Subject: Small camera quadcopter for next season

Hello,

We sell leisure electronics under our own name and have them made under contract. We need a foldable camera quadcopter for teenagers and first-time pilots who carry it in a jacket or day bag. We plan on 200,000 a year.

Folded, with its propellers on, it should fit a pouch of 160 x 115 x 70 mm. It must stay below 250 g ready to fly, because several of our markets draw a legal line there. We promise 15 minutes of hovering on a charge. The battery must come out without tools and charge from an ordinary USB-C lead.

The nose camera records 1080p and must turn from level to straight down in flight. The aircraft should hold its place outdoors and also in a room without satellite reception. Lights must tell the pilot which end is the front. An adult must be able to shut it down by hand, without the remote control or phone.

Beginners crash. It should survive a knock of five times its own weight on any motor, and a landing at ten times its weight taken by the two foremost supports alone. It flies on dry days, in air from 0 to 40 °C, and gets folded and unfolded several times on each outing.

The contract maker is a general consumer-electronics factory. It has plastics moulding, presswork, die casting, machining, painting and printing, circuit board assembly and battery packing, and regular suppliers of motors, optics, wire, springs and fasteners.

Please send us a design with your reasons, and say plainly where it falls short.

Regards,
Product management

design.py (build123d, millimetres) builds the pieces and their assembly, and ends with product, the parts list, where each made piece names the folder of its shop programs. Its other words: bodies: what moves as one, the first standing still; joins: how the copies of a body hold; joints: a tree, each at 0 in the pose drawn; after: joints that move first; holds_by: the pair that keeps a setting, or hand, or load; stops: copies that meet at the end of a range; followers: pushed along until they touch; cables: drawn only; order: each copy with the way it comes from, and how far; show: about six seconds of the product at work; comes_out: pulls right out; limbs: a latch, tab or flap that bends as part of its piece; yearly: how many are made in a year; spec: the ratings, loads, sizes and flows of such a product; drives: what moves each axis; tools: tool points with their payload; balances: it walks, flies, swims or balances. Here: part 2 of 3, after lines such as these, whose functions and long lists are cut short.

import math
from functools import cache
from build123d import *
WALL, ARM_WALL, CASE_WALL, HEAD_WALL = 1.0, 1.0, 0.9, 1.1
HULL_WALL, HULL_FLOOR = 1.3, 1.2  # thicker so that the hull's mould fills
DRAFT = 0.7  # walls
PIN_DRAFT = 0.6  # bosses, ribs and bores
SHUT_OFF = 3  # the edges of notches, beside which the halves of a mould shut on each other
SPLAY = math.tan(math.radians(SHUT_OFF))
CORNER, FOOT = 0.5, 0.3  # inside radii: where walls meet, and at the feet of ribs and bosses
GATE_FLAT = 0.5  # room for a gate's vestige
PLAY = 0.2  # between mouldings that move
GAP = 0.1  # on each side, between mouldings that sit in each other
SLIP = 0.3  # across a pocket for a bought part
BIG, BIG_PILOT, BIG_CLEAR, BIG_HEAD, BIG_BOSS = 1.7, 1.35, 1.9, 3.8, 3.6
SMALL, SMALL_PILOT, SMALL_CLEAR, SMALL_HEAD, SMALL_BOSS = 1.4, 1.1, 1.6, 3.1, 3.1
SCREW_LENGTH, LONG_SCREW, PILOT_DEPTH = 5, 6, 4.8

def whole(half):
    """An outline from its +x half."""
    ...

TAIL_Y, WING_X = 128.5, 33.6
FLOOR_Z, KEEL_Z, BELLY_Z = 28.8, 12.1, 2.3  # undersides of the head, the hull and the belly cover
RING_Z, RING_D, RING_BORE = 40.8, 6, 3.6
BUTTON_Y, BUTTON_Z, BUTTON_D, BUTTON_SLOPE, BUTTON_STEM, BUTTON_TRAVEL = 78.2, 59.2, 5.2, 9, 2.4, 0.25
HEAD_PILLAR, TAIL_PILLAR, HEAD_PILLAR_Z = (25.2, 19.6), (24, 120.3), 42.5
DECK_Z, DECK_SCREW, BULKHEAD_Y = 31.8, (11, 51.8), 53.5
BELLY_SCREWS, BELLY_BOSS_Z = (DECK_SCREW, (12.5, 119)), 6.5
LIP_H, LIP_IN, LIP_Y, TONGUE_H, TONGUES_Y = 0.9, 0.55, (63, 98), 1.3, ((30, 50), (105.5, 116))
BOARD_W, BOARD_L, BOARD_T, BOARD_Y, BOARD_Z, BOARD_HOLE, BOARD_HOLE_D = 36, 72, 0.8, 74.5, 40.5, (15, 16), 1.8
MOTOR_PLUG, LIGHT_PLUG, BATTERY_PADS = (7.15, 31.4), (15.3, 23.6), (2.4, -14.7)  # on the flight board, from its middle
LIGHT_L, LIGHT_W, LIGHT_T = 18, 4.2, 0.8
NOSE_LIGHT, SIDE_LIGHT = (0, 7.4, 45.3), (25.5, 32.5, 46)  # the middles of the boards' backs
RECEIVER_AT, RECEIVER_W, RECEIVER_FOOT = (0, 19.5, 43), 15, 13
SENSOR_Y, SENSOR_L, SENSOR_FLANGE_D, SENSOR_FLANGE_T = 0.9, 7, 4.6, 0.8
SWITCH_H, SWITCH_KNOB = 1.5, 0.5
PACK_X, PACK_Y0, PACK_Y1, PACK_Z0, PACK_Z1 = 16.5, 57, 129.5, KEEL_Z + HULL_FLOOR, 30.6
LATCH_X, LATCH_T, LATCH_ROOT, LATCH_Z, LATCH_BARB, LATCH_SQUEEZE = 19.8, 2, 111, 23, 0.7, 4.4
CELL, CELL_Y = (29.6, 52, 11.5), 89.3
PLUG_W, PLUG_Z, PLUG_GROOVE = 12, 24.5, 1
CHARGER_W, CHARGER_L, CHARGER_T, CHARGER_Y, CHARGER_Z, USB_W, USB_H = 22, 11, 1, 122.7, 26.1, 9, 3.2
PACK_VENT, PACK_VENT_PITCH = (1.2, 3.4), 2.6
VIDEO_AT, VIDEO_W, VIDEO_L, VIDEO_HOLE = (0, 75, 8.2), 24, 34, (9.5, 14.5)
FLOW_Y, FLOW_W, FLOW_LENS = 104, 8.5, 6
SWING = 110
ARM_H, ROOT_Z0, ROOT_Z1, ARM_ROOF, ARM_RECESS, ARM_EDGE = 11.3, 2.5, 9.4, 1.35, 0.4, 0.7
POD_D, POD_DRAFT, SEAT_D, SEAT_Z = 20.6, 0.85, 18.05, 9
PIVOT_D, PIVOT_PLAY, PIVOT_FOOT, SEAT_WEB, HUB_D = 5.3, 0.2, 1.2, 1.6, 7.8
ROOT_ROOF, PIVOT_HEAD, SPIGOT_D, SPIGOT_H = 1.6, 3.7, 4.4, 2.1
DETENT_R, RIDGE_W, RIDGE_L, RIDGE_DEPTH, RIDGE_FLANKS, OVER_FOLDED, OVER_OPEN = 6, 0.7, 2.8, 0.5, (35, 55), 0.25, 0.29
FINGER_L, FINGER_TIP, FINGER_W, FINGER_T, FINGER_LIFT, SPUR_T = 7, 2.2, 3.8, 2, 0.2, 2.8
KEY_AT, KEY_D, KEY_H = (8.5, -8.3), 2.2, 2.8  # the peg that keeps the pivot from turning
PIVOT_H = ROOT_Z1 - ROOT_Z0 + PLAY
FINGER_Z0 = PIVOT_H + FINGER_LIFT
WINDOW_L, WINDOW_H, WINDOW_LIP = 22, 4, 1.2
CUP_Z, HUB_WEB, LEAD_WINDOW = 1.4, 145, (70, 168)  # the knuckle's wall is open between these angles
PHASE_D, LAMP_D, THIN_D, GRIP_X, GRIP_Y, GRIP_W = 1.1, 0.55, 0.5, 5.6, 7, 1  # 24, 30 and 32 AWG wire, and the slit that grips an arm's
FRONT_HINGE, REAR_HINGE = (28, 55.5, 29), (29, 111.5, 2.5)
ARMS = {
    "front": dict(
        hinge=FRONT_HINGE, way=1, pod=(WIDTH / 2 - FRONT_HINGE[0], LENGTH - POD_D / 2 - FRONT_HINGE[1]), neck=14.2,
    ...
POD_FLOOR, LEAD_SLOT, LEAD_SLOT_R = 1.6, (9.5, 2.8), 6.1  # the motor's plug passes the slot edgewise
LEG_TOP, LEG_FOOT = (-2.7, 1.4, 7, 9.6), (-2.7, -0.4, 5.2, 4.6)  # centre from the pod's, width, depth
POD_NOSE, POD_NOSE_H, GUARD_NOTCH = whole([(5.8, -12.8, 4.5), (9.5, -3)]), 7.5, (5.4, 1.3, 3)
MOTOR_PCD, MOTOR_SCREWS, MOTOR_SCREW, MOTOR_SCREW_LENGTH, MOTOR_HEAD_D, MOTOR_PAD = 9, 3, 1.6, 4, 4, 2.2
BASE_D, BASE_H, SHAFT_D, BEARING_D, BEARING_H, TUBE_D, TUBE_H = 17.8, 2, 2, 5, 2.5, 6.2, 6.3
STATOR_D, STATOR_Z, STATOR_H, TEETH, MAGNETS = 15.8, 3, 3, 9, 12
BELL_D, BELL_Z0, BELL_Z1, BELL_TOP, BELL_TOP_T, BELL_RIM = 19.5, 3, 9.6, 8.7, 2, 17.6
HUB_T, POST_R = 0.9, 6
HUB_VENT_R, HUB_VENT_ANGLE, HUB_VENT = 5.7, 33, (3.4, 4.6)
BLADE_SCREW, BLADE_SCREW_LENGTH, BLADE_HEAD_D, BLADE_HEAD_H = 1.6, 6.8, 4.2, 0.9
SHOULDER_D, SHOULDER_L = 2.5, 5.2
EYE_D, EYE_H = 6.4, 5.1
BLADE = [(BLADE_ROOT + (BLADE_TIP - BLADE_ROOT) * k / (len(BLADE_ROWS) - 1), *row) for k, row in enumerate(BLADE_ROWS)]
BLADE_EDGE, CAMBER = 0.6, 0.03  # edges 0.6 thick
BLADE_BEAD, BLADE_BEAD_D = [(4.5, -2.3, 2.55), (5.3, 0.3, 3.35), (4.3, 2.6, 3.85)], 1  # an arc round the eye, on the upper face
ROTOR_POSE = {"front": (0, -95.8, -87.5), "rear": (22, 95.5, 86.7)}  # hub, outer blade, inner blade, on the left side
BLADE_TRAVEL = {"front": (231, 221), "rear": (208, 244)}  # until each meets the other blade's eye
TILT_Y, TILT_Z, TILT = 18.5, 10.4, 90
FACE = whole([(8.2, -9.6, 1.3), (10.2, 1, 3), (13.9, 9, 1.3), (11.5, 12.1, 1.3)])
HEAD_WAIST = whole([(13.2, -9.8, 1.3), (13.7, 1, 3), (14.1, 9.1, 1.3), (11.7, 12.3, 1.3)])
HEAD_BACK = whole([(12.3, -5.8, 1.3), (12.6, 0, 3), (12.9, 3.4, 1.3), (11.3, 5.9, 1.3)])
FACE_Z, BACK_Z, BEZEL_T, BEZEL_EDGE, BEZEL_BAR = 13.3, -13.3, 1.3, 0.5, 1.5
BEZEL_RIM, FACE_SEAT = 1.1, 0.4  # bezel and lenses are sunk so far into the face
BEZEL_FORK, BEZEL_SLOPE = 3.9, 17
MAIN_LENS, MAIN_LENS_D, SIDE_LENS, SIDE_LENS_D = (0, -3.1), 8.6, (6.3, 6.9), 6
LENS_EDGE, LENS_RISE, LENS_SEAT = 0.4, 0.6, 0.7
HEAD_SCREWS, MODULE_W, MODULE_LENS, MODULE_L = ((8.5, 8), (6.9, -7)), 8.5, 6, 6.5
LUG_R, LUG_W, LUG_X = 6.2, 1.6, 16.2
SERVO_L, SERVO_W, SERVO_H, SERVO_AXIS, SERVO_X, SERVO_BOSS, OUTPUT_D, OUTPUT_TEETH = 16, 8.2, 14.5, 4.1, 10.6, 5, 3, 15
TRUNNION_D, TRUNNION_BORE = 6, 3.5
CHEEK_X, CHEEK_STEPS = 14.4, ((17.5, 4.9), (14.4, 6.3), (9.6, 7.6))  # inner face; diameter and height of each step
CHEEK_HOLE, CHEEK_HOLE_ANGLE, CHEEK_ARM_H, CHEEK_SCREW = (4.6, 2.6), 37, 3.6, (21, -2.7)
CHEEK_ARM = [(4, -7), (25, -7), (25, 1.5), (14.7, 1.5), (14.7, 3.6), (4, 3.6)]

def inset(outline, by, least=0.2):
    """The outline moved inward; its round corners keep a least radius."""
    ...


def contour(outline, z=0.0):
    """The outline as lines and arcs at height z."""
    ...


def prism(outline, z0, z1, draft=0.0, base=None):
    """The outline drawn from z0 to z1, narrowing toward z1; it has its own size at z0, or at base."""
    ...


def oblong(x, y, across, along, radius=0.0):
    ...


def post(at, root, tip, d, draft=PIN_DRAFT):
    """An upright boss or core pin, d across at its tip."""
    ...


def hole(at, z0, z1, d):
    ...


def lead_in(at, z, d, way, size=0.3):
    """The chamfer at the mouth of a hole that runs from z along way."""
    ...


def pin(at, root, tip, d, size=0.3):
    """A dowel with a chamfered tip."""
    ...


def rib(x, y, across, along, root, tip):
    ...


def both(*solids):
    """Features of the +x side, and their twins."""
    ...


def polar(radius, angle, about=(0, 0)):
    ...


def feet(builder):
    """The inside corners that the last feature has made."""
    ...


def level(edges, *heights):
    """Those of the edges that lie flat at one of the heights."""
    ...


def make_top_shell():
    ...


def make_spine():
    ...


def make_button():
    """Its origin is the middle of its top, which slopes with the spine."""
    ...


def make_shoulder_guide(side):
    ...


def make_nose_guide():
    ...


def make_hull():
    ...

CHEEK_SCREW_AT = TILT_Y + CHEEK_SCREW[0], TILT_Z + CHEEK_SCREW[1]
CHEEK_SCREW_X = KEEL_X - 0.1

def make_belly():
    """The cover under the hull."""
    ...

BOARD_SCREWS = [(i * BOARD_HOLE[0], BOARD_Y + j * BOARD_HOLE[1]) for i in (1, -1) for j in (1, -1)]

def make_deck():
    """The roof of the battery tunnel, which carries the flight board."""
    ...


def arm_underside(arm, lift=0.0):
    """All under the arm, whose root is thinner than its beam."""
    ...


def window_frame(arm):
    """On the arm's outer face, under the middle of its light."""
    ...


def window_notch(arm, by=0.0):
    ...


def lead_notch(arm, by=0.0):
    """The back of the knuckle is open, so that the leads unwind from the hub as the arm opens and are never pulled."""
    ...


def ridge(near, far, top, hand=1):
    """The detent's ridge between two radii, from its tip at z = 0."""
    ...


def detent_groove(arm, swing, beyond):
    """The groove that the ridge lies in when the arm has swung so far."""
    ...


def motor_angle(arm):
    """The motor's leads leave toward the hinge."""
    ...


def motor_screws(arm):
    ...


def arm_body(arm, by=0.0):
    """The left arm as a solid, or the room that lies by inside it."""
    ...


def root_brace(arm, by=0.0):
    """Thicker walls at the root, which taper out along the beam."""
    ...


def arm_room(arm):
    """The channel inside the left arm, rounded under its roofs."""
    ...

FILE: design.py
@cache
def make_arm(arm, side):
    size = ARMS[arm]
    pod, way = size["pod"], size["way"]
    with BuildPart() as limb:
        add(arm_body(arm))
        add(arm_room(arm), mode=Mode.SUBTRACT)
        add(prism(size["recess"], ARM_H + 1, ARM_H - ARM_RECESS, 20, base=ARM_H), mode=Mode.SUBTRACT)
        # The hinge's hub and the cover's bosses
        add([post((0, 0), ROOT_Z1 - ARM_WALL / 2, 1, HUB_D - 0.2), *(post(at, ARM_H - ARM_WALL, CUP_Z + ARM_WALL, SMALL_BOSS) for at in size["screws"])])
        fillet(feet(limb), FOOT)
        # A web from the hub to the knuckle's wall on the side that the wires leave free; and a cross rib, in whose slit the wires are gripped
        roof, tip = ROOT_Z1 - ARM_WALL / 2, ROOT_Z0 + WALL + PLAY
        web = Rot(0, 0, way * HUB_WEB) * rib(HUB_D - 1, 0, HUB_D, WALL, roof, tip)
        grip = rib(size["neck"] - 4, way * GRIP_Y, 9, 1.5 * WALL, roof, tip) - prism(oblong(GRIP_X, way * GRIP_Y, GRIP_W, 4), 0, ARM_H, PIN_DRAFT, base=ROOT_Z1 - ROOT_ROOF)
        add([piece & arm_body(arm, ARM_WALL / 2) for piece in (web, grip)])
        fillet(feet(limb), FOOT)
        add([arm_underside(arm), window_notch(arm), lead_notch(arm)], mode=Mode.SUBTRACT)
        # A round post ends the wall where the wires bend past it, and pads thicken the pod's web under the motor's screws
        add([post(polar(HUB_D - 0.9, -way * LEAD_WINDOW[0]), roof, tip, 1.5), *(post(at, SEAT_Z - ARM_WALL / 2, SEAT_Z - MOTOR_PAD, MOTOR_HEAD_D + 0.2) for at in motor_screws(arm))])
        add([post((0, 0), ROOT_Z1, ROOT_Z0, PIVOT_D), *(post(at, CUP_Z + ARM_WALL, ARM_H - 2.5, SMALL_PILOT - 0.05) for at in size["screws"])], mode=Mode.SUBTRACT)
        add(lead_in((0, 0), ROOT_Z1, PIVOT_D + GAP, -1), mode=Mode.SUBTRACT)
        # Detent grooves, folded and open
        add([detent_groove(arm, 0, -OVER_FOLDED), detent_groove(arm, SWING, OVER_OPEN)], mode=Mode.SUBTRACT)
        # The motor's screws, shaft and leads pass the pod's web
        with BuildSketch(Plane.XY.offset(SEAT_Z)):
            with Locations(motor_screws(arm)):
                Circle(MOTOR_SCREW / 2 + GAP)
            with Locations(pod):
                Circle(2.2)
            with Locations(polar(LEAD_SLOT_R, motor_angle(arm), pod)):
                RectangleRounded(*LEAD_SLOT, 1)
        extrude(amount=-MOTOR_PAD, mode=Mode.SUBTRACT)
        if side < 0:
            mirror(about=Plane.YZ, mode=Mode.REPLACE)
    return limb.part


def leg(by=0.0):
    (x, y), foot = ARMS["front"]["pod"], -FRONT_HINGE[2]
    return Solid.make_loft([contour(inset(oblong(x + dx, y + dy, across, along, 1.7), by), z) for (dx, dy, across, along), z in ((LEG_FOOT, foot + by), (LEG_TOP, ARM_WALL / 2 + 1.2 * by))], ruled=True)


LIGHT_IN = 4.9  # from the arm's outer face to the back of its light board


def cover_end(arm):
    """The y of the cover's far end."""
    wall = POD_D / 2 if arm == "front" else -POD_NOSE[0][1]
    return ARMS[arm]["pod"][1] + ARMS[arm]["way"] * (wall - ARM_WALL - GAP - GATE_FLAT)


@cache
def make_arm_cover(arm, side):
    size = ARMS[arm]
    with BuildPart() as cover:
        add([prism(inset(size["outline"], ARM_WALL + 1.5 * GAP), -1, ROOT_Z0 + 2), hole(size["pod"], -1, ROOT_Z0 + 2, POD_D - 2 * ARM_WALL - 2 * GAP)])
        if arm == "rear":
            add(Pos(*size["pod"]) * prism(inset(POD_NOSE, ARM_WALL + 1.5 * GAP), -1, ROOT_Z0))
        add(arm_underside(arm, ARM_WALL) + prism(oblong(0, 0, 60, 2 * size["ramp"][0]), 0, ROOT_Z0 + ARM_WALL + GAP), mode=Mode.INTERSECT)
        add([arm_underside(arm), hole((0, 0), 0, ARM_H, HUB_D + 2 * GAP), *root_brace(arm, 1.5 * GAP)], mode=Mode.SUBTRACT)
        # Cups for the screw heads, two ribs behind the window, and one behind the light board
        add([post(at, ARM_WALL / 2, CUP_Z + ARM_WALL, SMALL_HEAD + 1.8) for at in size["screws"]])
        add([window_frame(arm) * rib(-2 * ARM_WALL - 0.82, s * (WINDOW_L / 2 - 0.2), WALL, 3, ARM_WALL / 2, WINDOW_H) for s in (1, -1)])
        add(window_frame(arm) * rib(-LIGHT_IN - WALL / 2 - 0.04, 0, WALL, LIGHT_L / 2, ARM_WALL / 2, WINDOW_H))
        add([cut for at in size["screws"] for cut in (post(at, -1, CUP_Z, SMALL_HEAD), hole(at, 0, ARM_H, SMALL_CLEAR))], mode=Mode.SUBTRACT)
        web, skirt = SEAT_Z - ARM_WALL - GAP, POD_D - 2 * ARM_WALL - 2 * GAP
        if arm == "front":
            # The leg, on a thicker floor; a skirt, open along the arm, takes its side loads into the pod's wall and a landing into the motor's web
            add([leg(), post(size["pod"], ARM_WALL / 2, web, skirt - 0.25, POD_DRAFT)])
            chamfer(level(cover.edges(), web), CORNER - GAP)
            add([leg(ARM_WALL), post(size["pod"], web, POD_FLOOR, skirt - 0.4 - 2 * WALL)], mode=Mode.SUBTRACT)
            add(prism(oblong(*size["pod"], 8, POD_D + 2), web + 1, POD_FLOOR, PIN_DRAFT), mode=Mode.SUBTRACT)
        else:
            # Two posts that bear on the motor's web
            add([post(polar(skirt / 2 - 1.2, angle, size["pod"]), ARM_WALL / 2, web, 1.6) for angle in (-30, -150)])
        # A flat at the pod's end keeps the gate's vestige off the arm's wall
        add(prism(oblong(size["pod"][0], cover_end(arm) + size["way"], POD_D, 2), -1, ARM_H), mode=Mode.SUBTRACT)
        if side < 0:
            mirror(about=Plane.YZ, mode=Mode.REPLACE)
    return cover.part


@cache
def make_arm_window():
    """x along the arm, y up, z outward."""
    with BuildPart() as window:
        add(prism(whole([(WINDOW_L / 2 + GAP, 0), (WINDOW_L / 2 - GAP, WINDOW_H - GAP, 1.4)]), -ARM_WALL - GAP, 0))
        # The lip that lies behind the arm's wall and on the cover
        add(prism(oblong(0, ARM_WALL + WINDOW_H / 2, WINDOW_L + 2 * WINDOW_LIP, WINDOW_H), -2 * ARM_WALL - 2 * GAP, -ARM_WALL - GAP))
    return window.part


@cache
def make_pivot(hand):
    """The hinge's pivot with its detent finger."""
    near, far, root, top = DETENT_R - FINGER_W / 2, DETENT_R + FINGER_W / 2, -FINGER_L - 0.2, FINGER_Z0 + SPUR_T
    end_x, end_y = KEY_AT[0] + KEY_D / 2 + 0.2, KEY_AT[1] - KEY_D / 2 - 0.2
    with BuildPart() as pivot:
        add(post((0, 0), PIVOT_H, 0, PIVOT_D - PIVOT_PLAY))
        add(pin((0, 0), 0, -PIVOT_FOOT, PIVOT_D - PIVOT_PLAY))
        # The head, a stiff spur, the finger that springs from the spur's end, and the peg that takes the detent's torque into the frame
        add(prism([(-2.6, -PIVOT_HEAD, 1.5), (3.1, -PIVOT_HEAD, 2), (3.1, PIVOT_HEAD, 2), (-2.6, PIVOT_HEAD, 1.5)], PIVOT_H, FINGER_Z0 + FINGER_T))
        add(prism([(-2.4, 3, 1.5), (-2.4, -5, 2), (0, end_y, 2), (end_x, end_y, 1.2), (end_x, root + 0.3, 1.2), (far + 0.2, root + 0.3), (far - 0.1, root), (2.9, root, 0.6), (2.9, 3, 1.5)], FINGER_Z0, top))
        add(prism([(near, root - 1), (far, root - 1), (far, FINGER_TIP, 0.4), (near, FINGER_TIP, 0.4)], FINGER_Z0, FINGER_Z0 + FINGER_T))
        add(pin(KEY_AT, FINGER_Z0, FINGER_Z0 - KEY_H, KEY_D))
        # The spigot, which the hull's shelf holds on a rear hinge
        add(pin((0, 0), top, top + SPIGOT_H, SPIGOT_D, 0.4))
        # The ridge is drawn as it stands free: the groove's flank keeps it lifted
        add(Pos(0, 0, PIVOT_H - PLAY - RIDGE_DEPTH) * ridge(DETENT_R - RIDGE_L / 2, DETENT_R + RIDGE_L / 2, RIDGE_DEPTH + PLAY + FINGER_LIFT))
        add([post((0, 0), -PIVOT_FOOT, LONG_SCREW - SEAT_WEB - PIVOT_FOOT + 0.8, BIG_PILOT), post((0, 0), top + SPIGOT_H, PIVOT_H, 2)], mode=Mode.SUBTRACT)
        if hand < 0:
            mirror(about=Plane.XZ, mode=Mode.REPLACE)
    return pivot.part


@cache
def make_light_board():
    with BuildPart() as board:
        Box(LIGHT_L, LIGHT_W, LIGHT_T, align=(Align.CENTER, Align.CENTER, Align.MIN))
    return board.part


# ---- Rotors

def hub_vents():
    with BuildSketch() as vents:
        for angle in (90 - HUB_VENT_ANGLE, 90 + HUB_VENT_ANGLE):
            with PolarLocations(HUB_VENT_R, 2, angle):
                RectangleRounded(*HUB_VENT, 1.5)
    return vents.sketch


@cache
def make_motor_base():
    """Its leads leave along +x."""
    with BuildPart() as base:
        add([hole((0, 0), 0, BASE_H, BASE_D), hole((0, 0), 0, TUBE_H, TUBE_D)])
        with BuildSketch():
            Circle(BEARING_D / 2)
            with PolarLocations(MOTOR_PCD / 2, MOTOR_SCREWS, 60):
                Circle(MOTOR_SCREW / 2)
            with PolarLocations(6.2, 3):
                RectangleRounded(3.6, 5, 1.4)
        extrude(amount=TUBE_H, mode=Mode.SUBTRACT)
    return base.part


@cache
def make_motor_stator():
    with BuildPart() as stator:
        with BuildSketch(Plane.XY.offset(STATOR_Z)):
            Circle(STATOR_D / 2)
            Circle(STATOR_D / 2 - 0.7, mode=Mode.SUBTRACT)
            with PolarLocations(STATOR_D / 2, TEETH, 180 / TEETH):
                Rectangle(3, 1, mode=Mode.SUBTRACT)
            with PolarLocations(5.5, TEETH):
                Rectangle(4, 1.3)
            Circle(TUBE_D / 2 + 0.8)
            Circle(TUBE_D / 2, mode=Mode.SUBTRACT)
        extrude(amount=STATOR_H)
        # Windings
        with Locations((0, 0, STATOR_Z + STATOR_H / 2 - 0.1)):
            with PolarLocations(5.6, TEETH):
                Box(2.8, 2.7, STATOR_H + 1.1)
    return stator.part


@cache
def make_motor_bearing():
    with BuildPart() as bearing:
        Cylinder(BEARING_D / 2, BEARING_H, align=(Align.CENTER, Align.CENTER, Align.MIN))
        Hole(SHAFT_D / 2 + 0.01)
    return bearing.part


@cache
def make_motor_bell():
    """With its magnets, its shaft, and the clip under the lower bearing."""
    under = BELL_TOP - BELL_TOP_T
    with BuildPart() as bell:
        add(hole((0, 0), BELL_Z0, BELL_Z1, BELL_D))
        fillet(bell.edges().sort_by(Axis.Z)[-1], 0.5)
        add([hole((0, 0), BELL_Z0, under, BELL_D - 1.2), hole((0, 0), BELL_TOP, BELL_Z1, BELL_RIM)], mode=Mode.SUBTRACT)
        with Locations((0, 0, STATOR_Z + STATOR_H / 2 + 0.1)):
            with PolarLocations(STATOR_D / 2 + 0.75, MAGNETS):
                Box(1.1, 3.6, STATOR_H)
        add([hole((0, 0), -0.9, BELL_Z1, SHAFT_D), hole((0, 0), -0.45, -0.05, SHAFT_D + 1.4), hole((0, 0), TUBE_H + 0.05, under, SHAFT_D + 1.2)])
        with BuildSketch(Plane.XY.offset(under)):
            add(hub_vents())
            with PolarLocations(POST_R, 2):
                Circle(BLADE_SCREW / 2)
        extrude(amount=BELL_TOP_T, mode=Mode.SUBTRACT)
    return bell.part


@cache
def make_hub():
    """Pressed on the motor's shaft; the blade screws' shoulders pass through it and seat on the bell."""
    with BuildPart() as hub:
        with BuildSketch():
            Circle(BELL_RIM / 2 - GAP)
            # Two flats under the blades' eyes: one keeps the gate's vestige off the bell, the other keeps the balance
            Rectangle(BELL_RIM - 2 * GATE_FLAT, BELL_RIM, mode=Mode.INTERSECT)
            Circle((SHAFT_D - 0.06) / 2, mode=Mode.SUBTRACT)
            add(hub_vents(), mode=Mode.SUBTRACT)
        extrude(amount=HUB_T)
        for at in ((POST_R, 0), (-POST_R, 0)):
            add(hole(at, HUB_T, HUB_T + GAP, SHOULDER_D + 2))
            add(hole(at, 0, HUB_T + GAP, SHOULDER_D + GAP), mode=Mode.SUBTRACT)
    return hub.part


EYE_SEAT = SHOULDER_L - HUB_T - GAP - PLAY


def blade_line(row, lift=0.0, belly=0.0):
    """Three points of an arc across the blade, from the leading edge to the trailing edge."""
    span, lead, trail, high, low, _ = row
    return (span, lead, high + lift), (span, (lead + trail) / 2, (high + low) / 2 + CAMBER * (lead - trail) + belly), (span, trail, low + lift)


@cache
def make_blade(hand):
    """It lies along +x; hand 1 turns counter-clockwise."""
    sections = []
    for row in BLADE:
        edge = max(BLADE_EDGE, row[5] - 0.7)
        upper, lower = blade_line(row, edge / 2, row[5] / 2), blade_line(row, -edge / 2, -row[5] / 2 + 0.02)[::-1]
        sections.append(Face(Wire([Edge.make_spline(list(map(Vector, upper))), Edge.make_line(upper[2], lower[0]),
                                   Edge.make_spline(list(map(Vector, lower))), Edge.make_line(lower[2], upper[0])])))
    with BuildPart() as blade:
        loft(sections)
        with BuildLine() as arc:
            ThreePointArc(*BLADE_BEAD)
        with BuildSketch(Plane(arc.line @ 0, z_dir=arc.line % 0)):
            Circle(BLADE_BEAD_D / 2)
        sweep(path=arc.line)
        waist = EYE_H / 2
        with BuildSketch(Plane.XZ):
            Polygon((0, 0), (EYE_D / 2 - 0.06, 0), (EYE_D / 2, waist), (EYE_D / 2 - 0.06, EYE_H - 0.3), (EYE_D / 2 - 0.35, EYE_H), (0, EYE_H), align=None)
        revolve(axis=Axis.Z)
        add([post((0, 0), 0, EYE_H, SHOULDER_D + PLAY), hole((0, 0), EYE_SEAT, EYE_H, BLADE_HEAD_D + 2 * PLAY)], mode=Mode.SUBTRACT)
        if hand < 0:
            mirror(about=Plane.XZ, mode=Mode.REPLACE)
    return blade.part

# ---- Camera

def head_body(end, z, by=0.0):
    """One half of the camera head as a solid, or the room that lies by inside it."""
    way = math.copysign(1, z)
    return Solid.make_loft([contour(inset(HEAD_WAIST, by, CORNER + PLAY), -way * by * 0.01), contour(inset(end, by, CORNER + PLAY), z - way * by)], ruled=True)


def head_room(end, z):
    """The room inside one half, rounded at its far end."""
    with BuildPart() as room:
        add(head_body(end, z, HEAD_WALL))
        fillet(level(room.edges(), z - math.copysign(HEAD_WALL, z)), CORNER)
    return room.part


def head_bores(by=0.0):
    """For the servo's boss on the left and the cheek's trunnion on the right."""
    return [Plane.YZ * hole((0, 0), SERVO_X, CHEEK_X + 1, SERVO_BOSS + PLAY + 2 * by), Plane.YZ * hole((0, 0), -SERVO_X, -CHEEK_X - 1, TRUNNION_D + PLAY + 2 * by)]


def bezel_outline(by=0.0):
    """The frame that parts the face into three fields."""
    with BuildSketch() as frame:
        with Locations((0, BEZEL_FORK)):
            for angle in (90, -BEZEL_SLOPE, 180 + BEZEL_SLOPE):
                Rectangle(14, BEZEL_BAR + 2 * by, rotation=angle, align=(Align.MIN, Align.CENTER))
        add(Face(contour(inset(FACE, BEZEL_EDGE + 0.3))), mode=Mode.INTERSECT)
        add(Face(contour(inset(FACE, BEZEL_EDGE - by)), [contour(inset(FACE, BEZEL_EDGE + BEZEL_RIM + by))]))
    return frame.sketch


@cache
def make_camera_front():
    wall, (upper, lower) = FACE_Z - HEAD_WALL, HEAD_SCREWS
    with BuildPart() as front:
        add(head_body(FACE, FACE_Z))
        add(head_room(FACE, FACE_Z), mode=Mode.SUBTRACT)
        # The face stands round the bezel and the lenses, and locates them
        with BuildSketch(Plane.XY.offset(FACE_Z)):
            add(Face(contour(FACE)))
            add(bezel_outline(GAP), mode=Mode.SUBTRACT)
            for at, d in ((MAIN_LENS, MAIN_LENS_D), (SIDE_LENS, SIDE_LENS_D), ((-SIDE_LENS[0], SIDE_LENS[1]), SIDE_LENS_D)):
                with Locations(at):
                    Circle(d / 2 + GAP, mode=Mode.SUBTRACT)
        extrude(amount=FACE_SEAT)
        # Screw bosses, the camera module's pocket, two ribs that bear on the servo, and the lugs that end the tilt
        inside, pocket = head_body(FACE, FACE_Z, WALL / 2), oblong(*MAIN_LENS, MODULE_W + SLIP, MODULE_W + SLIP)
        bosses = both(post(upper, wall, 0, SMALL_BOSS), post(lower, wall, 0, SMALL_BOSS), rib(lower[0], lower[1] - SMALL_BOSS / 2, SMALL_BOSS - 0.4, SMALL_BOSS, wall, 0))
        add([feature & inside for feature in (*bosses, prism(inset(pocket, -WALL), wall, wall - 2.8) - prism(pocket, wall, wall - 3))])
        add([rib(7.6, 0, WALL, 6, wall, SERVO_AXIS + 0.05), rib(0, 3.3, 5, WALL, wall, SERVO_AXIS + 0.05)])
        add(both(prism(oblong(LUG_X - 1.4, LUG_R, 2.8, LUG_W), 0, LUG_W)))
        add([*head_bores(), *both(*(post(at, 0, LONG_SCREW, SMALL_PILOT) for at in HEAD_SCREWS)), hole(MAIN_LENS, wall, FACE_Z, MODULE_LENS + SLIP)], mode=Mode.SUBTRACT)
    return front.part


def head_wells(by=0.0):
    return both(*(post(at, BACK_Z - 1, -WALL + by, SMALL_HEAD + 2 * by) for at in HEAD_SCREWS))


@cache
def make_camera_back():
    inside = head_body(HEAD_BACK, BACK_Z, WALL / 2)
    with BuildPart() as back:
        add(head_body(HEAD_BACK, BACK_Z))
        add(head_room(HEAD_BACK, BACK_Z), mode=Mode.SUBTRACT)
        # Screw wells, and ribs that hold the servo
        ribs = [rib(x, s * (SERVO_W / 2 + 5.15), WALL, 10, BACK_Z, -1) for x in (-1, 2.5) for s in (1, -1)] + [rib(SERVO_X - SERVO_H - 0.7, 0, WALL, 6, BACK_Z, -7)]
        add([feature & inside for feature in (*ribs, *both(*(post(at, BACK_Z, 0, SMALL_HEAD + 2 * WALL) for at in HEAD_SCREWS)))])
        fillet(feet(back), FOOT)
        add(prism(oblong(0, 0, 40, 40), 0, 1), mode=Mode.SUBTRACT)
        # Two collars take the front half's upper bosses, and so bring the halves' bores in line
        add(both(hole(HEAD_SCREWS[0], 0, LIP_H, SMALL_HEAD + 2 * WALL - GAP) - post(HEAD_SCREWS[0], LIP_H, 0, SMALL_BOSS + GAP, 8)))
        add([*head_bores(), *head_wells(), *both(*(hole(at, -2, 0, SMALL_CLEAR) for at in HEAD_SCREWS))], mode=Mode.SUBTRACT)
    return back.part


@cache
def make_bezel():
    with BuildPart() as bezel:
        extrude(bezel_outline(), amount=BEZEL_T)
    return bezel.part


@cache
def make_lens(d):
    """A dome of even thickness, which leaves the camera's focus alone. The two small ones are ornaments, with no camera behind them."""
    inner = d / 2 - LENS_SEAT
    under = LENS_RISE * (2 * inner / d) ** 2
    with BuildPart() as lens:
        with BuildSketch(Plane.XZ):
            with BuildLine():
                TangentArc((0, LENS_EDGE + LENS_RISE), (d / 2, LENS_EDGE), tangent=(1, 0))
                Polyline((d / 2, LENS_EDGE), (d / 2, 0), (inner, 0))
                TangentArc((0, under), (inner, 0), tangent=(1, 0))
                Line((0, under), (0, LENS_EDGE + LENS_RISE))
            make_face()
        revolve(axis=Axis.Z)
    return lens.part


def cheek_body(by=0.0):
    with BuildPart() as body:
        for d, high in CHEEK_STEPS:
            add(post((0, 0), -by, high - by, d - 2 * by - 0.15, 1))
        if not by:
            fillet([e for e in body.edges().filter_by(GeomType.CIRCLE) if any(abs(e.radius - (d - 0.15) / 2) + abs(e.arc_center.Z - high) < 0.01 for d, high in CHEEK_STEPS)], 0.6)
        add(prism(inset(CHEEK_ARM, by), -by, CHEEK_ARM_H - by, PIN_DRAFT))
    return body.part


def cheek_vent(by=0.0):
    """The slot in the cheek's rim."""
    (length, width), way = CHEEK_HOLE, 180 - CHEEK_HOLE_ANGLE
    frame = Plane((0, 0, CHEEK_STEPS[0][1] / 2), x_dir=(*polar(1, way + 90), 0), z_dir=(*polar(1, way), 0))
    return frame * prism(inset(oblong(0, 0, length, width, width / 2 - 0.05), -by), CHEEK_STEPS[0][0] / 2 - 1.9, 50)


@cache
def make_cheek(driven):
    """x rearward, y up, z outward, for the left one, which takes the servo's output; the right one carries the trunnion."""
    roof = CHEEK_STEPS[-1][1] - WALL
    with BuildPart() as cheek:
        add(cheek_body())
        add([cheek_body(WALL), cheek_vent()], mode=Mode.SUBTRACT)
        add([post(CHEEK_SCREW, CHEEK_ARM_H - WALL / 2, -1.5, SMALL_BOSS), hole(CHEEK_SCREW, CHEEK_ARM_H, CHEEK_ARM_H + GAP, SMALL_BOSS + 1)])
        add(post(CHEEK_SCREW, CHEEK_ARM_H + GAP, -1.5, SMALL_PILOT), mode=Mode.SUBTRACT)
        # The ribs that the head's lug meets when it is level and when it looks straight down
        stops = rib(WALL / 2 + 0.04, LUG_R + 1, WALL, 4, roof, PLAY), rib(-LUG_R - 1, -LUG_W - WALL / 2 - 0.04, 4, WALL, roof, PLAY)
        add([stop & cheek_body(WALL / 2) for stop in stops])
        if driven:
            # The teeth of the servo's spline bite into this socket
            add(post((0, 0), roof + WALL / 2, 0, OUTPUT_D + 2.2))
            add([hole((0, 0), 0, 3, OUTPUT_D - 2 * GAP), lead_in((0, 0), 0, OUTPUT_D - 2 * GAP, 1), post((0, 0), 3, roof, OUTPUT_D - 1)], mode=Mode.SUBTRACT)
        else:
            add(post((0, 0), roof + WALL / 2, -2.6, TRUNNION_D - 0.1))
            add([post((0, 0), -2.6, roof - GAP, TRUNNION_BORE), prism(oblong(2.5, 0, 3, 2.6), -3, roof - 1.4, 1)], mode=Mode.SUBTRACT)
            mirror(about=Plane.YZ, mode=Mode.REPLACE)
    return cheek.part


@cache
def make_servo_case():
    with BuildPart() as case:
        with Locations((SERVO_X - SERVO_H / 2, 0, SERVO_AXIS - SERVO_L / 2)):
            Box(SERVO_H, SERVO_W, SERVO_L)
        fillet(case.edges().filter_by(Axis.X), 0.6)
        add(Plane.YZ * hole((0, 0), SERVO_X, CHEEK_X - 0.8, SERVO_BOSS))
        add(Plane.YZ * hole((0, 0), SERVO_X - 2, CHEEK_X, OUTPUT_D + 0.04), mode=Mode.SUBTRACT)
    return case.part


@cache
def make_servo_output():
    with BuildPart() as output:
        add(Plane.YZ * hole((0, 0), SERVO_X - 1.95, CHEEK_X, OUTPUT_D))
        spline = [polar(OUTPUT_D / 2 - depth, 360 / OUTPUT_TEETH * (k + step)) for k in range(OUTPUT_TEETH) for step, depth in ((-0.12, 0), (0.12, 0), (0.5, 0.25))]
        add(Plane.YZ * prism(spline, CHEEK_X, CHEEK_X + 2.8))
    return output.part


@cache
def make_camera_module(width, lens):
    """The sensor's block and, behind it, the board with its USB bridge. z = 0 is the face that the lens barrel stands on."""
    with BuildPart() as module:
        for side, z0, z1 in ((width, 0, 2.2 - MODULE_L), (width - 3, 2.2 - MODULE_L, 0.8 - MODULE_L), (width, 0.8 - MODULE_L, -MODULE_L)):
            add(prism(oblong(0, 0, side, side), z0, z1))
        add(hole((0, 0), 0, WALL - GAP, lens))
        add(post((0, 0), WALL, 0.3, 1.6, 45), mode=Mode.SUBTRACT)
    return module.part


# ---- Battery

PACK = oblong(0, (PACK_Y0 + PACK_Y1) / 2, 2 * PACK_X, PACK_Y1 - PACK_Y0, 1.6)
CATCH_Y = TAIL_Y - HULL_WALL - 0.6


def pack_body(by=0.0):
    with BuildPart() as body:
        add(prism(inset(PACK, by), PACK_Z1 + by, PACK_Z0 + by, DRAFT, base=PACK_Z1))
        fillet(body.edges().group_by(Axis.Z)[0], 1.5 * CASE_WALL - by)
    return body.part


def pack_notches(by=0.0):
    """For the socket in front and the USB port behind."""
    return [prism(inset(oblong(0, y, width + SLIP, 3), -by), PACK_Z1 + 1, z - by, SHUT_OFF, z)
            for y, width, z in ((PACK_Y0 + 0.5, PLUG_W, PLUG_Z), (PACK_Y1 - 0.5, USB_W, CHARGER_Z + CHARGER_T - SLIP / 2))]


def pack_vents(z):
    """Slots through floor and lid, under and over the charger."""
    with BuildSketch(Plane.XY.offset(z)) as vents:
        with Locations((0, CHARGER_Y - CHARGER_L / 2 + 2.3)):
            with GridLocations(PACK_VENT_PITCH, 0, 6, 1):
                SlotOverall(*PACK_VENT[::-1], rotation=90)
    return vents.sketch


@cache
def make_battery_tray():
    x = LATCH_X
    with BuildPart() as tray:
        add(pack_body())
        # Two latches that spring out behind the hull's tail wall, and are squeezed to free the pack
        add(both(prism([(PACK_X - 0.6, LATCH_ROOT - 4), (x, LATCH_ROOT), (x, PACK_Y1 + 3, 0.4), (x - LATCH_T, PACK_Y1 + 3, 0.4), (x - LATCH_T, LATCH_ROOT + 1, 0.5), (PACK_X - 0.6, LATCH_ROOT + 1)],
                       PACK_Z1, LATCH_Z, PIN_DRAFT)))
        # Their barbs lean as the edges of the hull's notch do, and so catch equally deep from top to bottom
        barbs = [[(x - WALL, CATCH_Y - 5), (tip, CATCH_Y - 0.5), (tip, CATCH_Y - back), (x - WALL, CATCH_Y - back)]
                 for tip, back in ((x + GAP + LATCH_BARB, GAP), (x + GAP + LATCH_BARB + SPLAY * (PACK_Z1 - LATCH_Z), 0))]
        add(both(Solid.make_loft([contour(outline, z) for outline, z in zip(barbs, (LATCH_Z, PACK_Z1))], ruled=True)))
        add([pack_body(CASE_WALL), *pack_notches()], mode=Mode.SUBTRACT)
        # Ribs under the charger, and a partition that shields the cell from it and stops it when a plug is pushed in
        floor = PACK_Z0 + CASE_WALL / 2
        partition = rib(0, CHARGER_Y - CHARGER_L / 2 - GAP - CASE_WALL / 2, 2 * PACK_X, CASE_WALL, floor, CHARGER_Z + CHARGER_T + 0.3)
        add([feature & pack_body(CASE_WALL / 2) for feature in (partition, *both(rib(6, PACK_Y1 - 4, CASE_WALL, 7, floor, CHARGER_Z)))])
        fillet(feet(tray), FOOT)
        extrude(pack_vents(PACK_Z0), amount=CASE_WALL, mode=Mode.SUBTRACT)
    return tray.part


@cache
def make_battery_lid():
    with BuildPart() as lid:
        add(prism(PACK, PACK_Z1, PACK_Z1 + CASE_WALL))
        # Tongues that locate it for welding, and two pegs that keep the charger down
        add(both(*(rib(PACK_X - 1.5 * CASE_WALL - GAP, y, CASE_WALL, 6, PACK_Z1, PACK_Z1 - 1.2) for y in (PACK_Y0 + 5, CELL_Y, PACK_Y1 - 5)),
                 post((CHARGER_W / 2 - 3, CHARGER_Y + 2), PACK_Z1, CHARGER_Z + CHARGER_T + SLIP, 1.6)))
        extrude(pack_vents(PACK_Z1), amount=CASE_WALL, mode=Mode.SUBTRACT)
    return lid.part


@cache
def make_cell():
    with BuildPart() as cell:
        Box(*CELL, align=(Align.CENTER, Align.CENTER, Align.MIN))
        fillet(cell.edges().filter_by(Axis.Y), 2)
    return cell.part


@cache
def make_charger():
    """Its origin lies under the mouth of its USB-C port."""
    with BuildPart() as charger:
        with Locations((0, CHARGER_Y - PACK_Y1, CHARGER_T / 2)):
            Box(CHARGER_W, CHARGER_L, CHARGER_T)
        # The controller, its choke and its capacitor
        for x, size in ((0, (4, 3, 1)), (-6, (3.5, 3.5, 2)), (5, (2, 3, 1.2))):
            with Locations((x, -10.2, CHARGER_T)):
                Box(*size, align=(Align.CENTER, Align.CENTER, Align.MIN))
        with BuildSketch(Plane.XZ):
            with Locations((0, CHARGER_T + USB_H / 2)):
                SlotOverall(USB_W, USB_H - 0.02)
        extrude(amount=7.3)
        with Locations((0, -4.3, 1.2)):
            Box(6, 6, 0.6)
        # USB Type-C receptacle, 8.34 x 2.56
        with BuildSketch(Plane.XZ):
            with Locations((0, CHARGER_T + USB_H / 2)):
                SlotOverall(8.34, 2.56)
                Rectangle(6.7, 0.7, mode=Mode.SUBTRACT)
        extrude(amount=6.2, mode=Mode.SUBTRACT)
    return charger.part


@cache
def make_connector(plug):
    """Half of the battery's blade connector. Grooves in its sides take the wall at y = 0; it mates along y."""
    y0, y1, high = (-3, PACK_Y0 - BULKHEAD_Y - 1.5, DECK_Z - PLUG_Z - 0.05) if plug else (-1.9, 3.5, PACK_Z1 - PLUG_Z - SLIP)
    with BuildPart() as half:
        add(prism(oblong(0, (y0 + y1) / 2, PLUG_W + 2 * PLUG_GROOVE, y1 - y0), 0, high))
        add(both(prism(oblong(PLUG_W / 2 + 1, 0, 2, (HULL_WALL if plug else CASE_WALL) + SLIP + GAP), 0, high)), mode=Mode.SUBTRACT)
        with Locations((0, y1 + 2 if plug else y0 + 2.2, 3)):
            with GridLocations(2.5, 0, 4, 1):
                Box(*((0.6, 4, 3.4) if plug else (0.6, 4.4, 3.8)), mode=Mode.ADD if plug else Mode.SUBTRACT)
    return half.part


# ---- Electronics

@cache
def make_flight_board():
    with BuildPart() as board:
        with BuildSketch():
            RectangleRounded(BOARD_W, BOARD_L, 2)
            with GridLocations(2 * BOARD_HOLE[0], 2 * BOARD_HOLE[1], 2, 2):
                Circle(BOARD_HOLE_D / 2, mode=Mode.SUBTRACT)
        extrude(amount=BOARD_T)
    return board.part


@cache
def make_switch(knob):
    with BuildPart() as switch:
        if knob:
            add(hole((0, 0), SWITCH_H - 0.4, SWITCH_H + SWITCH_KNOB, 1.8))
        else:
            Box(4.2, 2.8, SWITCH_H, align=(Align.CENTER, Align.CENTER, Align.MIN))
            add(hole((0, 0), SWITCH_H - 0.4 - BUTTON_TRAVEL, SWITCH_H, 1.86), mode=Mode.SUBTRACT)
    return switch.part


@cache
def make_video_board():
    with BuildPart() as board:
        with BuildSketch():
            RectangleRounded(VIDEO_W, VIDEO_L, 1.5)
            with Locations([(s * VIDEO_HOLE[0], s * VIDEO_HOLE[1]) for s in (1, -1)]):
                Circle(SMALL_CLEAR / 2, mode=Mode.SUBTRACT)
        extrude(amount=0.8)
        # The encoder, the radio under its can, and the sockets for both cameras and the flight board
        for x, y, size in ((-3, 5, (9, 9, 1)), (2, -5, (12, 8, 1.6)), (-3, -14.5, (7, 4, 2.2)), (5.5, -14.5, (7, 4, 2.2)), (0, 14.5, (9, 4, 2.2))):
            with Locations((x, y, 0.8)):
                Box(*size, align=(Align.CENTER, Align.CENTER, Align.MIN))
    return board.part


@cache
def make_receiver():
    """A satellite receiver and its compass, under the ceramic patch."""
    with BuildPart() as receiver:
        add([prism(oblong(0, 0, RECEIVER_FOOT, RECEIVER_FOOT), 0, 1.8), prism(oblong(0, 0, RECEIVER_W, RECEIVER_W), 1.8, 2.6), prism(oblong(0, 0, RECEIVER_W - 3, RECEIVER_W - 3, 1.5), 2.6, 5.6)])
        add(hole((0, 1), 5.6, 6, 2))
    return receiver.part


@cache
def make_ir_sensor():
    with BuildPart() as sensor:
        Cylinder(RING_BORE / 2, SENSOR_L, align=(Align.CENTER, Align.CENTER, Align.MAX))
        fillet(sensor.edges().sort_by(Axis.Z)[-1], 1.2)
        add(hole((0, 0), -SENSOR_L, SENSOR_FLANGE_T - SENSOR_L, SENSOR_FLANGE_D))
    return sensor.part


@cache
def make_screw(d, length, head, high, pointed=True, shoulder=False):
    with BuildPart() as screw:
        add(hole((0, 0), 0, high, head))
        fillet(screw.edges().sort_by(Axis.Z)[-1], high * 0.45)
        tip = 0.8 * d if pointed else 0.2
        add([hole((0, 0), tip - length, 0, d), post((0, 0), tip - length, -length, 0.3 if pointed else d - 0.4, math.degrees(math.atan((d - 0.3) / 2 / tip)) if pointed else 45)])
        if shoulder:
            add(hole((0, 0), -SHOULDER_L, 0, SHOULDER_D))
        with BuildSketch(Plane.XY.offset(high)):
            Rectangle(head * 0.55, d * 0.25)
            Rectangle(d * 0.25, head * 0.55)
        extrude(amount=-high * 0.6, mode=Mode.SUBTRACT)
    return screw.part


# ---- Where things stand

LIMBS = [(arm, side) for arm in ARMS for side in (1, -1)]
UPWARD = Rot(180, 0, 0)  # a screw that is driven from below
HEAD = Pos(0, TILT_Y, TILT_Z) * Rot(90, 0, 0)


def title(arm, side):
    return f"{arm} {'left' if side > 0 else 'right'}"


def on_arm(arm, side, x=0.0, y=0.0, z=0.0, turn=0.0):
    """A place on the left arm, or its twin on the right one."""
    hx, hy, hz = ARMS[arm]["hinge"]
    return Location((side * (hx + x), hy + y, hz + z), turn if side > 0 else 180 - turn)


def hinge_at(arm, side):
    return Location(on_arm(arm, side).position)


def motor_at(arm, side, z=0.0, turn=None):
    return on_arm(arm, side, *ARMS[arm]["pod"], SEAT_Z + z, motor_angle(arm) if turn is None else turn)


def rotor_at(arm, side, z=0.0):
    return motor_at(arm, side, z, ROTOR_POSE[arm][0])


def blade_at(arm, side, inner, z=HUB_T + GAP):
    hub, *blades = ROTOR_POSE[arm]
    return on_arm(arm, side, *polar(POST_R, hub + 180 * inner, ARMS[arm]["pod"]), SEAT_Z + BELL_TOP + z, blades[inner])


def blade_hand(arm, side):
    return -side * ARMS[arm]["way"]


def blade_swing(arm, side, inner):
    """From folded to stretched out."""
    hub, *blades = ROTOR_POSE[arm]
    return round(side * ((hub + 180 * inner - blades[inner] + 180) % 360 - 180), 1)


def pivot_at(arm, side):
    return on_arm(arm, side, z=ROOT_Z0, turn=ARMS[arm]["nub"])


def window_at(arm, side):
    x, y, turn = ARMS[arm]["window"]
    return on_arm(arm, side, x, y, 0, turn) * Plane.YZ.location


def arm_light_at(arm, side):
    """It stands upright and faces the window; its solder pads lie toward the hinge."""
    x, y, turn = ARMS[arm]["window"]
    return on_arm(arm, side, x, y, 0, turn) * Plane((-LIGHT_IN, 0, ARM_WALL + LIGHT_W / 2), x_dir=(0, -side * ARMS[arm]["way"], 0), z_dir=(1, 0, 0)).location


def cheek_at(side):
    return Plane((side * CHEEK_X, TILT_Y, TILT_Z), x_dir=(0, side, 0), z_dir=(side, 0, 0)).location


def pair(at, z):
    return [Pos(side * at[0], at[1], z) for side in (1, -1)]


if __name__ == "__main__":
    big_screw, long_screw, small_screw = (make_screw(d, length, 1.9 * d, 0.83 * d) for d, length in ((BIG, SCREW_LENGTH), (BIG, LONG_SCREW), (SMALL, SCREW_LENGTH)))
    motor_screw = make_screw(MOTOR_SCREW, MOTOR_SCREW_LENGTH, MOTOR_HEAD_D, 1, False)
    blade_screw = make_screw(BLADE_SCREW, BLADE_SCREW_LENGTH, BLADE_HEAD_D, BLADE_HEAD_H, False, True)
    blades = [(arm, side, inner) for arm, side in LIMBS for inner in (0, 1)]
    switch_at = Pos(0, BUTTON_Y, BOARD_Z + BOARD_T)
    assembly = Compound(children=[
        Location() * make_hull(),  # Hull-1
        Location() * make_top_shell(),  # Top shell-1
        Location() * make_belly(),  # Belly cover-1
        Location() * make_deck(),  # Deck-1
        Location() * make_spine(),  # Spine-1
        Pos(0, BUTTON_Y, BUTTON_Z) * make_button(),  # Button-1
        Location() * make_nose_guide(),  # Nose light guide-1
        Location() * make_shoulder_guide(1),  # Left light guide-1
        Location() * make_shoulder_guide(-1),  # Right light guide-1
        hinge_at("front", 1) * make_arm("front", 1),  # Front left arm-1
        hinge_at("front", -1) * make_arm("front", -1),  # Front right arm-1
        hinge_at("rear", 1) * make_arm("rear", 1),  # Rear left arm-1
        hinge_at("rear", -1) * make_arm("rear", -1),  # Rear right arm-1
        hinge_at("front", 1) * make_arm_cover("front", 1),  # Front left cover-1
        hinge_at("front", -1) * make_arm_cover("front", -1),  # Front right cover-1
        hinge_at("rear", 1) * make_arm_cover("rear", 1),  # Rear left cover-1
        hinge_at("rear", -1) * make_arm_cover("rear", -1),  # Rear right cover-1
        *[window_at("front", side) * make_arm_window() for side in (1, -1)],  # Green window
        *[window_at("rear", side) * make_arm_window() for side in (1, -1)],  # Red window
        *[pivot_at(arm, ARMS[arm]["way"]) * make_pivot(1) for arm in ARMS],  # Pivot A
        *[pivot_at(arm, -ARMS[arm]["way"]) * make_pivot(-1) for arm in ARMS],  # Pivot B
        *[motor_at(*limb) * make_motor_base() for limb in LIMBS],  # Motor base
        *[motor_at(*limb) * make_motor_stator() for limb in LIMBS],  # Motor stator
        *[motor_at(*limb, z) * make_motor_bearing() for limb in LIMBS for z in (0, TUBE_H - BEARING_H)],  # Motor bearing
        *[rotor_at(*limb) * make_motor_bell() for limb in LIMBS],  # Motor bell
        *[rotor_at(*limb, BELL_TOP) * make_hub() for limb in LIMBS],  # Blade hub
        *[blade_at(*blade) * make_blade(-1) for blade in blades if blade_hand(*blade[:2]) < 0],  # Clockwise blade
        *[blade_at(*blade) * make_blade(1) for blade in blades if blade_hand(*blade[:2]) > 0],  # Counter-clockwise blade
        *[blade_at(*blade, SHOULDER_L) * blade_screw for blade in blades],  # Blade screw
        *[on_arm(arm, side, *at, SEAT_Z - MOTOR_PAD) * UPWARD * motor_screw for arm, side in LIMBS for at in motor_screws(arm)],  # Motor screw
        *[on_arm(arm, side, *at, CUP_Z) * UPWARD * small_screw for arm, side in LIMBS for at in ARMS[arm]["screws"]],  # Cover screw
        *[pivot_at(*limb) * Pos(0, 0, -PIVOT_FOOT - SEAT_WEB) * UPWARD * long_screw for limb in LIMBS],  # Pivot screw
        *[arm_light_at(*limb) * make_light_board() for limb in LIMBS],  # Light board
        Pos(NOSE_LIGHT) * Rot(90, 0, 0) * make_light_board(),  # Light board-5
        *[at * Rot(0, 0, 90) * make_light_board() for at in pair(SIDE_LIGHT, SIDE_LIGHT[2])],  # Light board
        HEAD * make_camera_front(),  # Camera front-1
        HEAD * make_camera_back(),  # Camera back-1
        HEAD * Pos(0, 0, FACE_Z) * make_bezel(),  # Bezel-1
        HEAD * Pos(*MAIN_LENS, FACE_Z) * make_lens(MAIN_LENS_D),  # Main lens-1
        *[HEAD * at * make_lens(SIDE_LENS_D) for at in pair(SIDE_LENS, FACE_Z)],  # Side lens
        HEAD * Pos(*MAIN_LENS, FACE_Z - HEAD_WALL) * make_camera_module(MODULE_W, MODULE_LENS),  # Nose camera-1
        HEAD * make_servo_case(),  # Servo case-1
        HEAD * make_servo_output(),  # Servo output-1
        *[HEAD * at * UPWARD * small_screw for screw in HEAD_SCREWS for at in pair(screw, -WALL)],  # Camera screw
        cheek_at(1) * make_cheek(True),  # Left cheek-1
        cheek_at(-1) * make_cheek(False),  # Right cheek-1
        *[Pos(side * CHEEK_SCREW_X, *CHEEK_SCREW_AT) * Rot(0, 90 * side, 0) * small_screw for side in (1, -1)],  # Cheek screw
        Pos(0, BOARD_Y, BOARD_Z) * make_flight_board(),  # Flight board-1
        switch_at * make_switch(False),  # Switch body-1
        switch_at * make_switch(True),  # Switch knob-1
        *[Pos(*at, BOARD_Z + BOARD_T) * small_screw for at in BOARD_SCREWS],  # Board screw
        Pos(VIDEO_AT) * make_video_board(),  # Video board-1
        *[Pos(VIDEO_AT) * Pos(s * VIDEO_HOLE[0], s * VIDEO_HOLE[1], 0.8) * small_screw for s in (1, -1)],  # Video screw
        Pos(0, FLOW_Y, BELLY_Z + WALL) * UPWARD * make_camera_module(FLOW_W, FLOW_LENS),  # Down camera-1
        Pos(RECEIVER_AT) * make_receiver(),  # Satellite receiver-1
        Pos(0, SENSOR_Y, RING_Z) * Rot(90, 0, 0) * make_ir_sensor(),  # Infrared sensor-1
        Pos(0, BULKHEAD_Y, PLUG_Z) * make_connector(True),  # Battery plug-1
        Location() * make_battery_tray(),  # Battery tray-1
        Location() * make_battery_lid(),  # Battery lid-1
        Pos(0, CELL_Y, PACK_Z0 + CASE_WALL) * make_cell(),  # Cell-1
        Pos(0, PACK_Y1, CHARGER_Z) * make_charger(),  # Charger-1
        Pos(0, PACK_Y0 + CASE_WALL / 2, PLUG_Z) * make_connector(False),  # Battery socket-1
        *[at * big_screw for at in pair(DECK_SCREW, DECK_Z + WALL)],  # Deck screw
        *[at * UPWARD * big_screw for screw in BELLY_SCREWS for at in pair(screw, BELLY_BOSS_Z - WALL)],  # Belly screw
        *[at * UPWARD * long_screw for at in (*pair(HEAD_PILLAR, HEAD_PILLAR_Z - WALL), *pair(TAIL_PILLAR, DECK_Z - WALL))],  # Shell screw
    ])


# ---- The product

def copies(name, first, count=1):
    return [f"{name}-{first + k}" for k in range(count)]


def place(location, *offset):
    return [round(v, 2) for v in (location * Pos(*offset) if offset else location).position]


def limb_names(arm, side):
    """The copies that belong to one arm."""
    k, name, rear = LIMBS.index((arm, side)), title(arm, side).capitalize(), arm == "rear"
    return dict(
        arm=f"{name} arm-1", cover=f"{name} cover-1", window=f"{'Red' if rear else 'Green'} window-{1 + (side < 0)}", light=f"Light board-{k + 1}",
        pivot=f"Pivot {'A' if side == ARMS[arm]['way'] else 'B'}-{1 + rear}", pivot_screw=f"Pivot screw-{k + 1}", seat="Belly cover-1" if rear else "Hull-1",
        base=f"Motor base-{k + 1}", stator=f"Motor stator-{k + 1}", bearings=copies("Motor bearing", 2 * k + 1, 2), bell=f"Motor bell-{k + 1}", hub=f"Blade hub-{k + 1}",
        blades=copies("Clockwise blade" if blade_hand(arm, side) < 0 else "Counter-clockwise blade", 1 + 2 * rear, 2), blade_screws=copies("Blade screw", 2 * k + 1, 2),
        motor_screws=copies("Motor screw", MOTOR_SCREWS * k + 1, MOTOR_SCREWS), cover_screws=copies("Cover screw", 2 * k + 1, 2))


NAMES = {limb: limb_names(*limb) for limb in LIMBS}
UP, DOWN, FORE, AFT, LEFT = [0, 0, 1], [0, 0, -1], [0, -1, 0], [0, 1, 0], [1, 0, 0]
POLES = (1, "red"), (-1, "black")


def put(what, way=None, travel=15):
    return {"put": what if isinstance(what, list) else [what], **({"from": way, "travel": travel} if way else {})}


def opened(arm, side):
    return -SWING * side * ARMS[arm]["way"]


def rotor_steps(limb):
    n = NAMES[limb]
    return [put(n["hub"], UP), put(n["blades"][1], UP), put(n["blades"][0], UP), put(n["blade_screws"], UP)]


def arm_steps(limb):
    n, name = NAMES[limb], title(*limb)
    return [{"group": f"{name} cover", "steps": [put(n["cover"]), put(n["light"], UP)]},
            {"group": f"{name} arm", "steps": [put(n["arm"]), put([n["base"], n["stator"], *n["bearings"], n["bell"]], UP), put(n["motor_screws"], DOWN), put(n["window"], DOWN),
                                               put(f"@{name} cover", DOWN), put(n["cover_screws"], DOWN), *(rotor_steps(limb) if limb[0] == "rear" else [])]}]


def hinge_steps(limb, way):
    return [put(f"@{title(*limb)} arm", way, 35), put(NAMES[limb]["pivot"], UP, 25), put(NAMES[limb]["pivot_screw"], DOWN)]


def limb_joints(arm, side):
    name, swing = title(arm, side), opened(arm, side)
    spread = {f"{title(*limb)} arm": opened(*limb) for limb in LIMBS if limb[0] in ("front", arm)}
    return [{"name": f"{name} arm", "type": "hinge", "on": "frame", "moves": f"{name} arm", "at": place(hinge_at(arm, side)), "axis": UP, "range": sorted([0, swing]),
             "holds_by": [finger(arm, side)["name"], NAMES[arm, side]["arm"]]},
            {"name": f"{name} rotor", "type": "hinge", "on": f"{name} arm", "moves": f"{name} rotor", "at": place(rotor_at(arm, side)), "axis": [0, 0, blade_hand(arm, side)], "after": spread},
            *({"name": f"{name} blade {inner + 1}", "type": "hinge", "on": f"{name} rotor", "moves": f"{name} blade {inner + 1}", "at": place(blade_at(arm, side, inner)), "axis": UP,
               "range": sorted([0, math.copysign(BLADE_TRAVEL[arm][inner], blade_swing(arm, side, inner))]), "after": spread} for inner in (0, 1))]


def finger(arm, side):
    """The detent finger bends up about its root as the arm turns under its ridge."""
    hand = side * ARMS[arm]["way"]
    ys, frame = sorted([hand * -FINGER_L, hand * (FINGER_TIP + 0.5)]), pivot_at(arm, side)
    return {"name": f"{title(arm, side)} detent", "of": NAMES[arm, side]["pivot"], "box": [[DETENT_R - FINGER_W / 2 - 0.2, ys[0], PIVOT_H - 1.5], [DETENT_R + FINGER_W, ys[1], FINGER_Z0 + FINGER_T + GAP]],
            "at": place(frame, DETENT_R, hand * -FINGER_L, FINGER_Z0 + FINGER_T / 2), "axis": [round(v, 4) for v in frame.x_axis.direction * hand], "range": [0, math.ceil(math.degrees(RIDGE_DEPTH / FINGER_L))]}


def latch(side):
    """The battery's latch bends inward about its root."""
    xs = sorted([side * (LATCH_X - LATCH_T - 0.4), side * (LATCH_X + 2)])
    return {"name": f"{'left' if side > 0 else 'right'} latch", "of": "Battery tray-1", "box": [[xs[0], LATCH_ROOT + 1.5, LATCH_Z - 1], [xs[1], PACK_Y1 + 4, PACK_Z1 + 1]],
            "at": [side * (LATCH_X - LATCH_T / 2), LATCH_ROOT + 1.5, (LATCH_Z + PACK_Z1) / 2], "axis": [0, 0, side], "range": [0, LATCH_SQUEEZE]}


def moulded(folder, material, finish):
    return {"folder": folder, "material": material, "finish": finish}


def tapped(at, d, z0, z1):
    return {"male": False, "d": d, "pitch": 0.35, "from": [*(round(v, 3) for v in at), z0], "to": [*(round(v, 3) for v in at), z1]}


GREY, BLACK = "#45484d plastic", "#1c1d20 plastic"
MOTOR = "brushless outrunner motor 1503, 4000 rpm/V, 3.7 V 4 A, 9N12P"
SERVO = "2 g micro servo, 3.7 V, coreless motor, 250:1 spur gears with a slip clutch at 0.02 N m, potentiometer on the output"
SWITCH = "SMD tactile switch 4.2 x 2.8, 12 V 50 mA"
SMALL_SCREW, BIG_SCREW = ({"bought": f"TAPPING {d}x{SCREW_LENGTH}"} for d in (SMALL, BIG))


def lead(d, colours, *points):
    """Wires side by side, one for each colour. A point is (body, place, way), and may name the way in which the row lies there; else the row follows the bend."""
    wires, row, come = [{"d": d, "finish": f"{colour} rubber", "through": []} for colour in colours.split()], Vector(UP), Vector(points[0][2]).normalized()
    for body, at, way, *twisted in points:
        go = Vector(way).normalized()
        row = Vector(*twisted) if twisted else row - (come + go) * (row.dot(go) / (1 + come.dot(go)))
        row, come = (row - go * row.dot(go)).normalized(), go
        for k, wire in enumerate(wires):
            wire["through"].append([body, [round(v, 2) for v in Vector(at) + row * d * (k - (len(wires) - 1) / 2)], list(way)])
    return wires

def on(body, *points, side=1, origin=(0, 0, 0)):
    """Points of a lead on one body, measured from origin; on the right side, their twins."""
    return [(body, *((side * x, y, z) for x, y, z in (Vector(origin) + at, *ways))) for at, *ways in points]


def socket_top(x, y, high=4.3):
    return (x, BOARD_Y + y, BOARD_Z + BOARD_T + high), DOWN


def shoulder_pads(side, way):
    return (side * SIDE_LIGHT[0], SIDE_LIGHT[1] + LIGHT_L / 2 - 1.5, SIDE_LIGHT[2] + LIGHT_T + 0.3), way


def arm_leads(arm, side):
    """The motor's three wires and the light's two: along the channel, through the grip, round the hub and out to their plugs.

    They are drawn folded, where they need all their length; opening unwinds them from the hub.
    """
    hinge, (px, py), way = ARMS[arm]["hinge"], ARMS[arm]["pod"], ARMS[arm]["way"]
    home = (0, -way, 0)
    knuckle = lambda z: [((GRIP_X, way * GRIP_Y, z), home), ((4.7, -way * 1.2, z), (-0.4, -way, 0)), ((0.3, -way * 5.4, z), (-0.8, -way * 0.6, 0))]
    motor = [((px, py - way * (LEAD_SLOT_R - 0.4), SEAT_Z + 1.5), DOWN, LEFT)]
    light = [(Vector(place(arm_light_at(arm, 1), LIGHT_L / 2 - 1.5, 0, LIGHT_T + 0.3)) - hinge, (0.3, -way, 0.3))]
    if arm == "front":
        motor += [((8.5, 69, 5), (-0.2, -1, -0.4), (1, 0, 0.7)), ((7.6, 62, 4.8), home, UP), ((7.5, 42, 6), home), ((6.6, 23, 5.5), home)]
        light += [((7.4, 25, 7.9), (-0.3, -1, 0), LEFT), ((5.8, 14, 7.4), home)]
        motor_loop = [((12.5, 55, 34.6), (-1, -0.1, 0)), ((7.2, 48, 35.6), (-0.1, -1, -0.3)), ((MOTOR_PLUG[0], 37.5, 32.8), FORE, LEFT), ((MOTOR_PLUG[0], 32.8, 37.7), UP)]
        light_loop = [((15.5, 51.6, 37.3), (-1, -0.3, 0.3)), ((14.6, 39, 38.6), FORE), ((14.8, 36, 42), UP), ((15.2, 47, 48.5), AFT)]
    else:
        motor += [((2.6, -64.3, 5.2), (-0.3, 1, -0.4), (1, 0, 0.7)), ((1.6, -57, 4.8), home, UP), ((1.6, -24, 5.5), home), ((3.2, -15.5, 5.4), (0.45, 1, 0))]
        light += [((4.5, -28, 7.6), (-0.3, 1, 0.2), LEFT), ((1.8, -21, 8), home), ((3.6, -14.5, 7.4), (0.45, 1, 0))]
        motor_loop = [((17, 110.8, 8), (0, -1, 0.4)), ((19.6, 106.8, 14), (0.3, -0.2, 1), AFT), ((22.6, 107.5, 23), UP), ((22.2, 111, 34), (-0.2, 0.5, 1)),
                      ((13, 116.8, 41.6), (-1, 0, 0.2))]
        light_loop = [((19.4, 111, 11), (-0.2, -0.3, 1)), ((22.6, 111.5, 21), (0.4, 0, 1)), ((24.4, 107, 36), (-0.1, -0.4, 1)), ((17.6, 99, 48.2), (-1, -0.4, 0.1))]
    motor_plug = (MOTOR_PLUG[0], BOARD_Y - way * BOARD_L / 2, BOARD_Z + BOARD_T + 1.1), (0, way, 0), (way, 0, 0)
    return [lead(d, colours, *on(f"{title(arm, side)} arm", *channel, *knuckle(level), side=side, origin=hinge), *on("frame", *loop, plug, side=side))
            for d, colours, channel, level, loop, plug in ((PHASE_D, "black white red", motor, 5.4, motor_loop, motor_plug),
                                                           (LAMP_D, "black red", light, 7.4, light_loop, socket_top(LIGHT_PLUG[0], -way * LIGHT_PLUG[1])))]
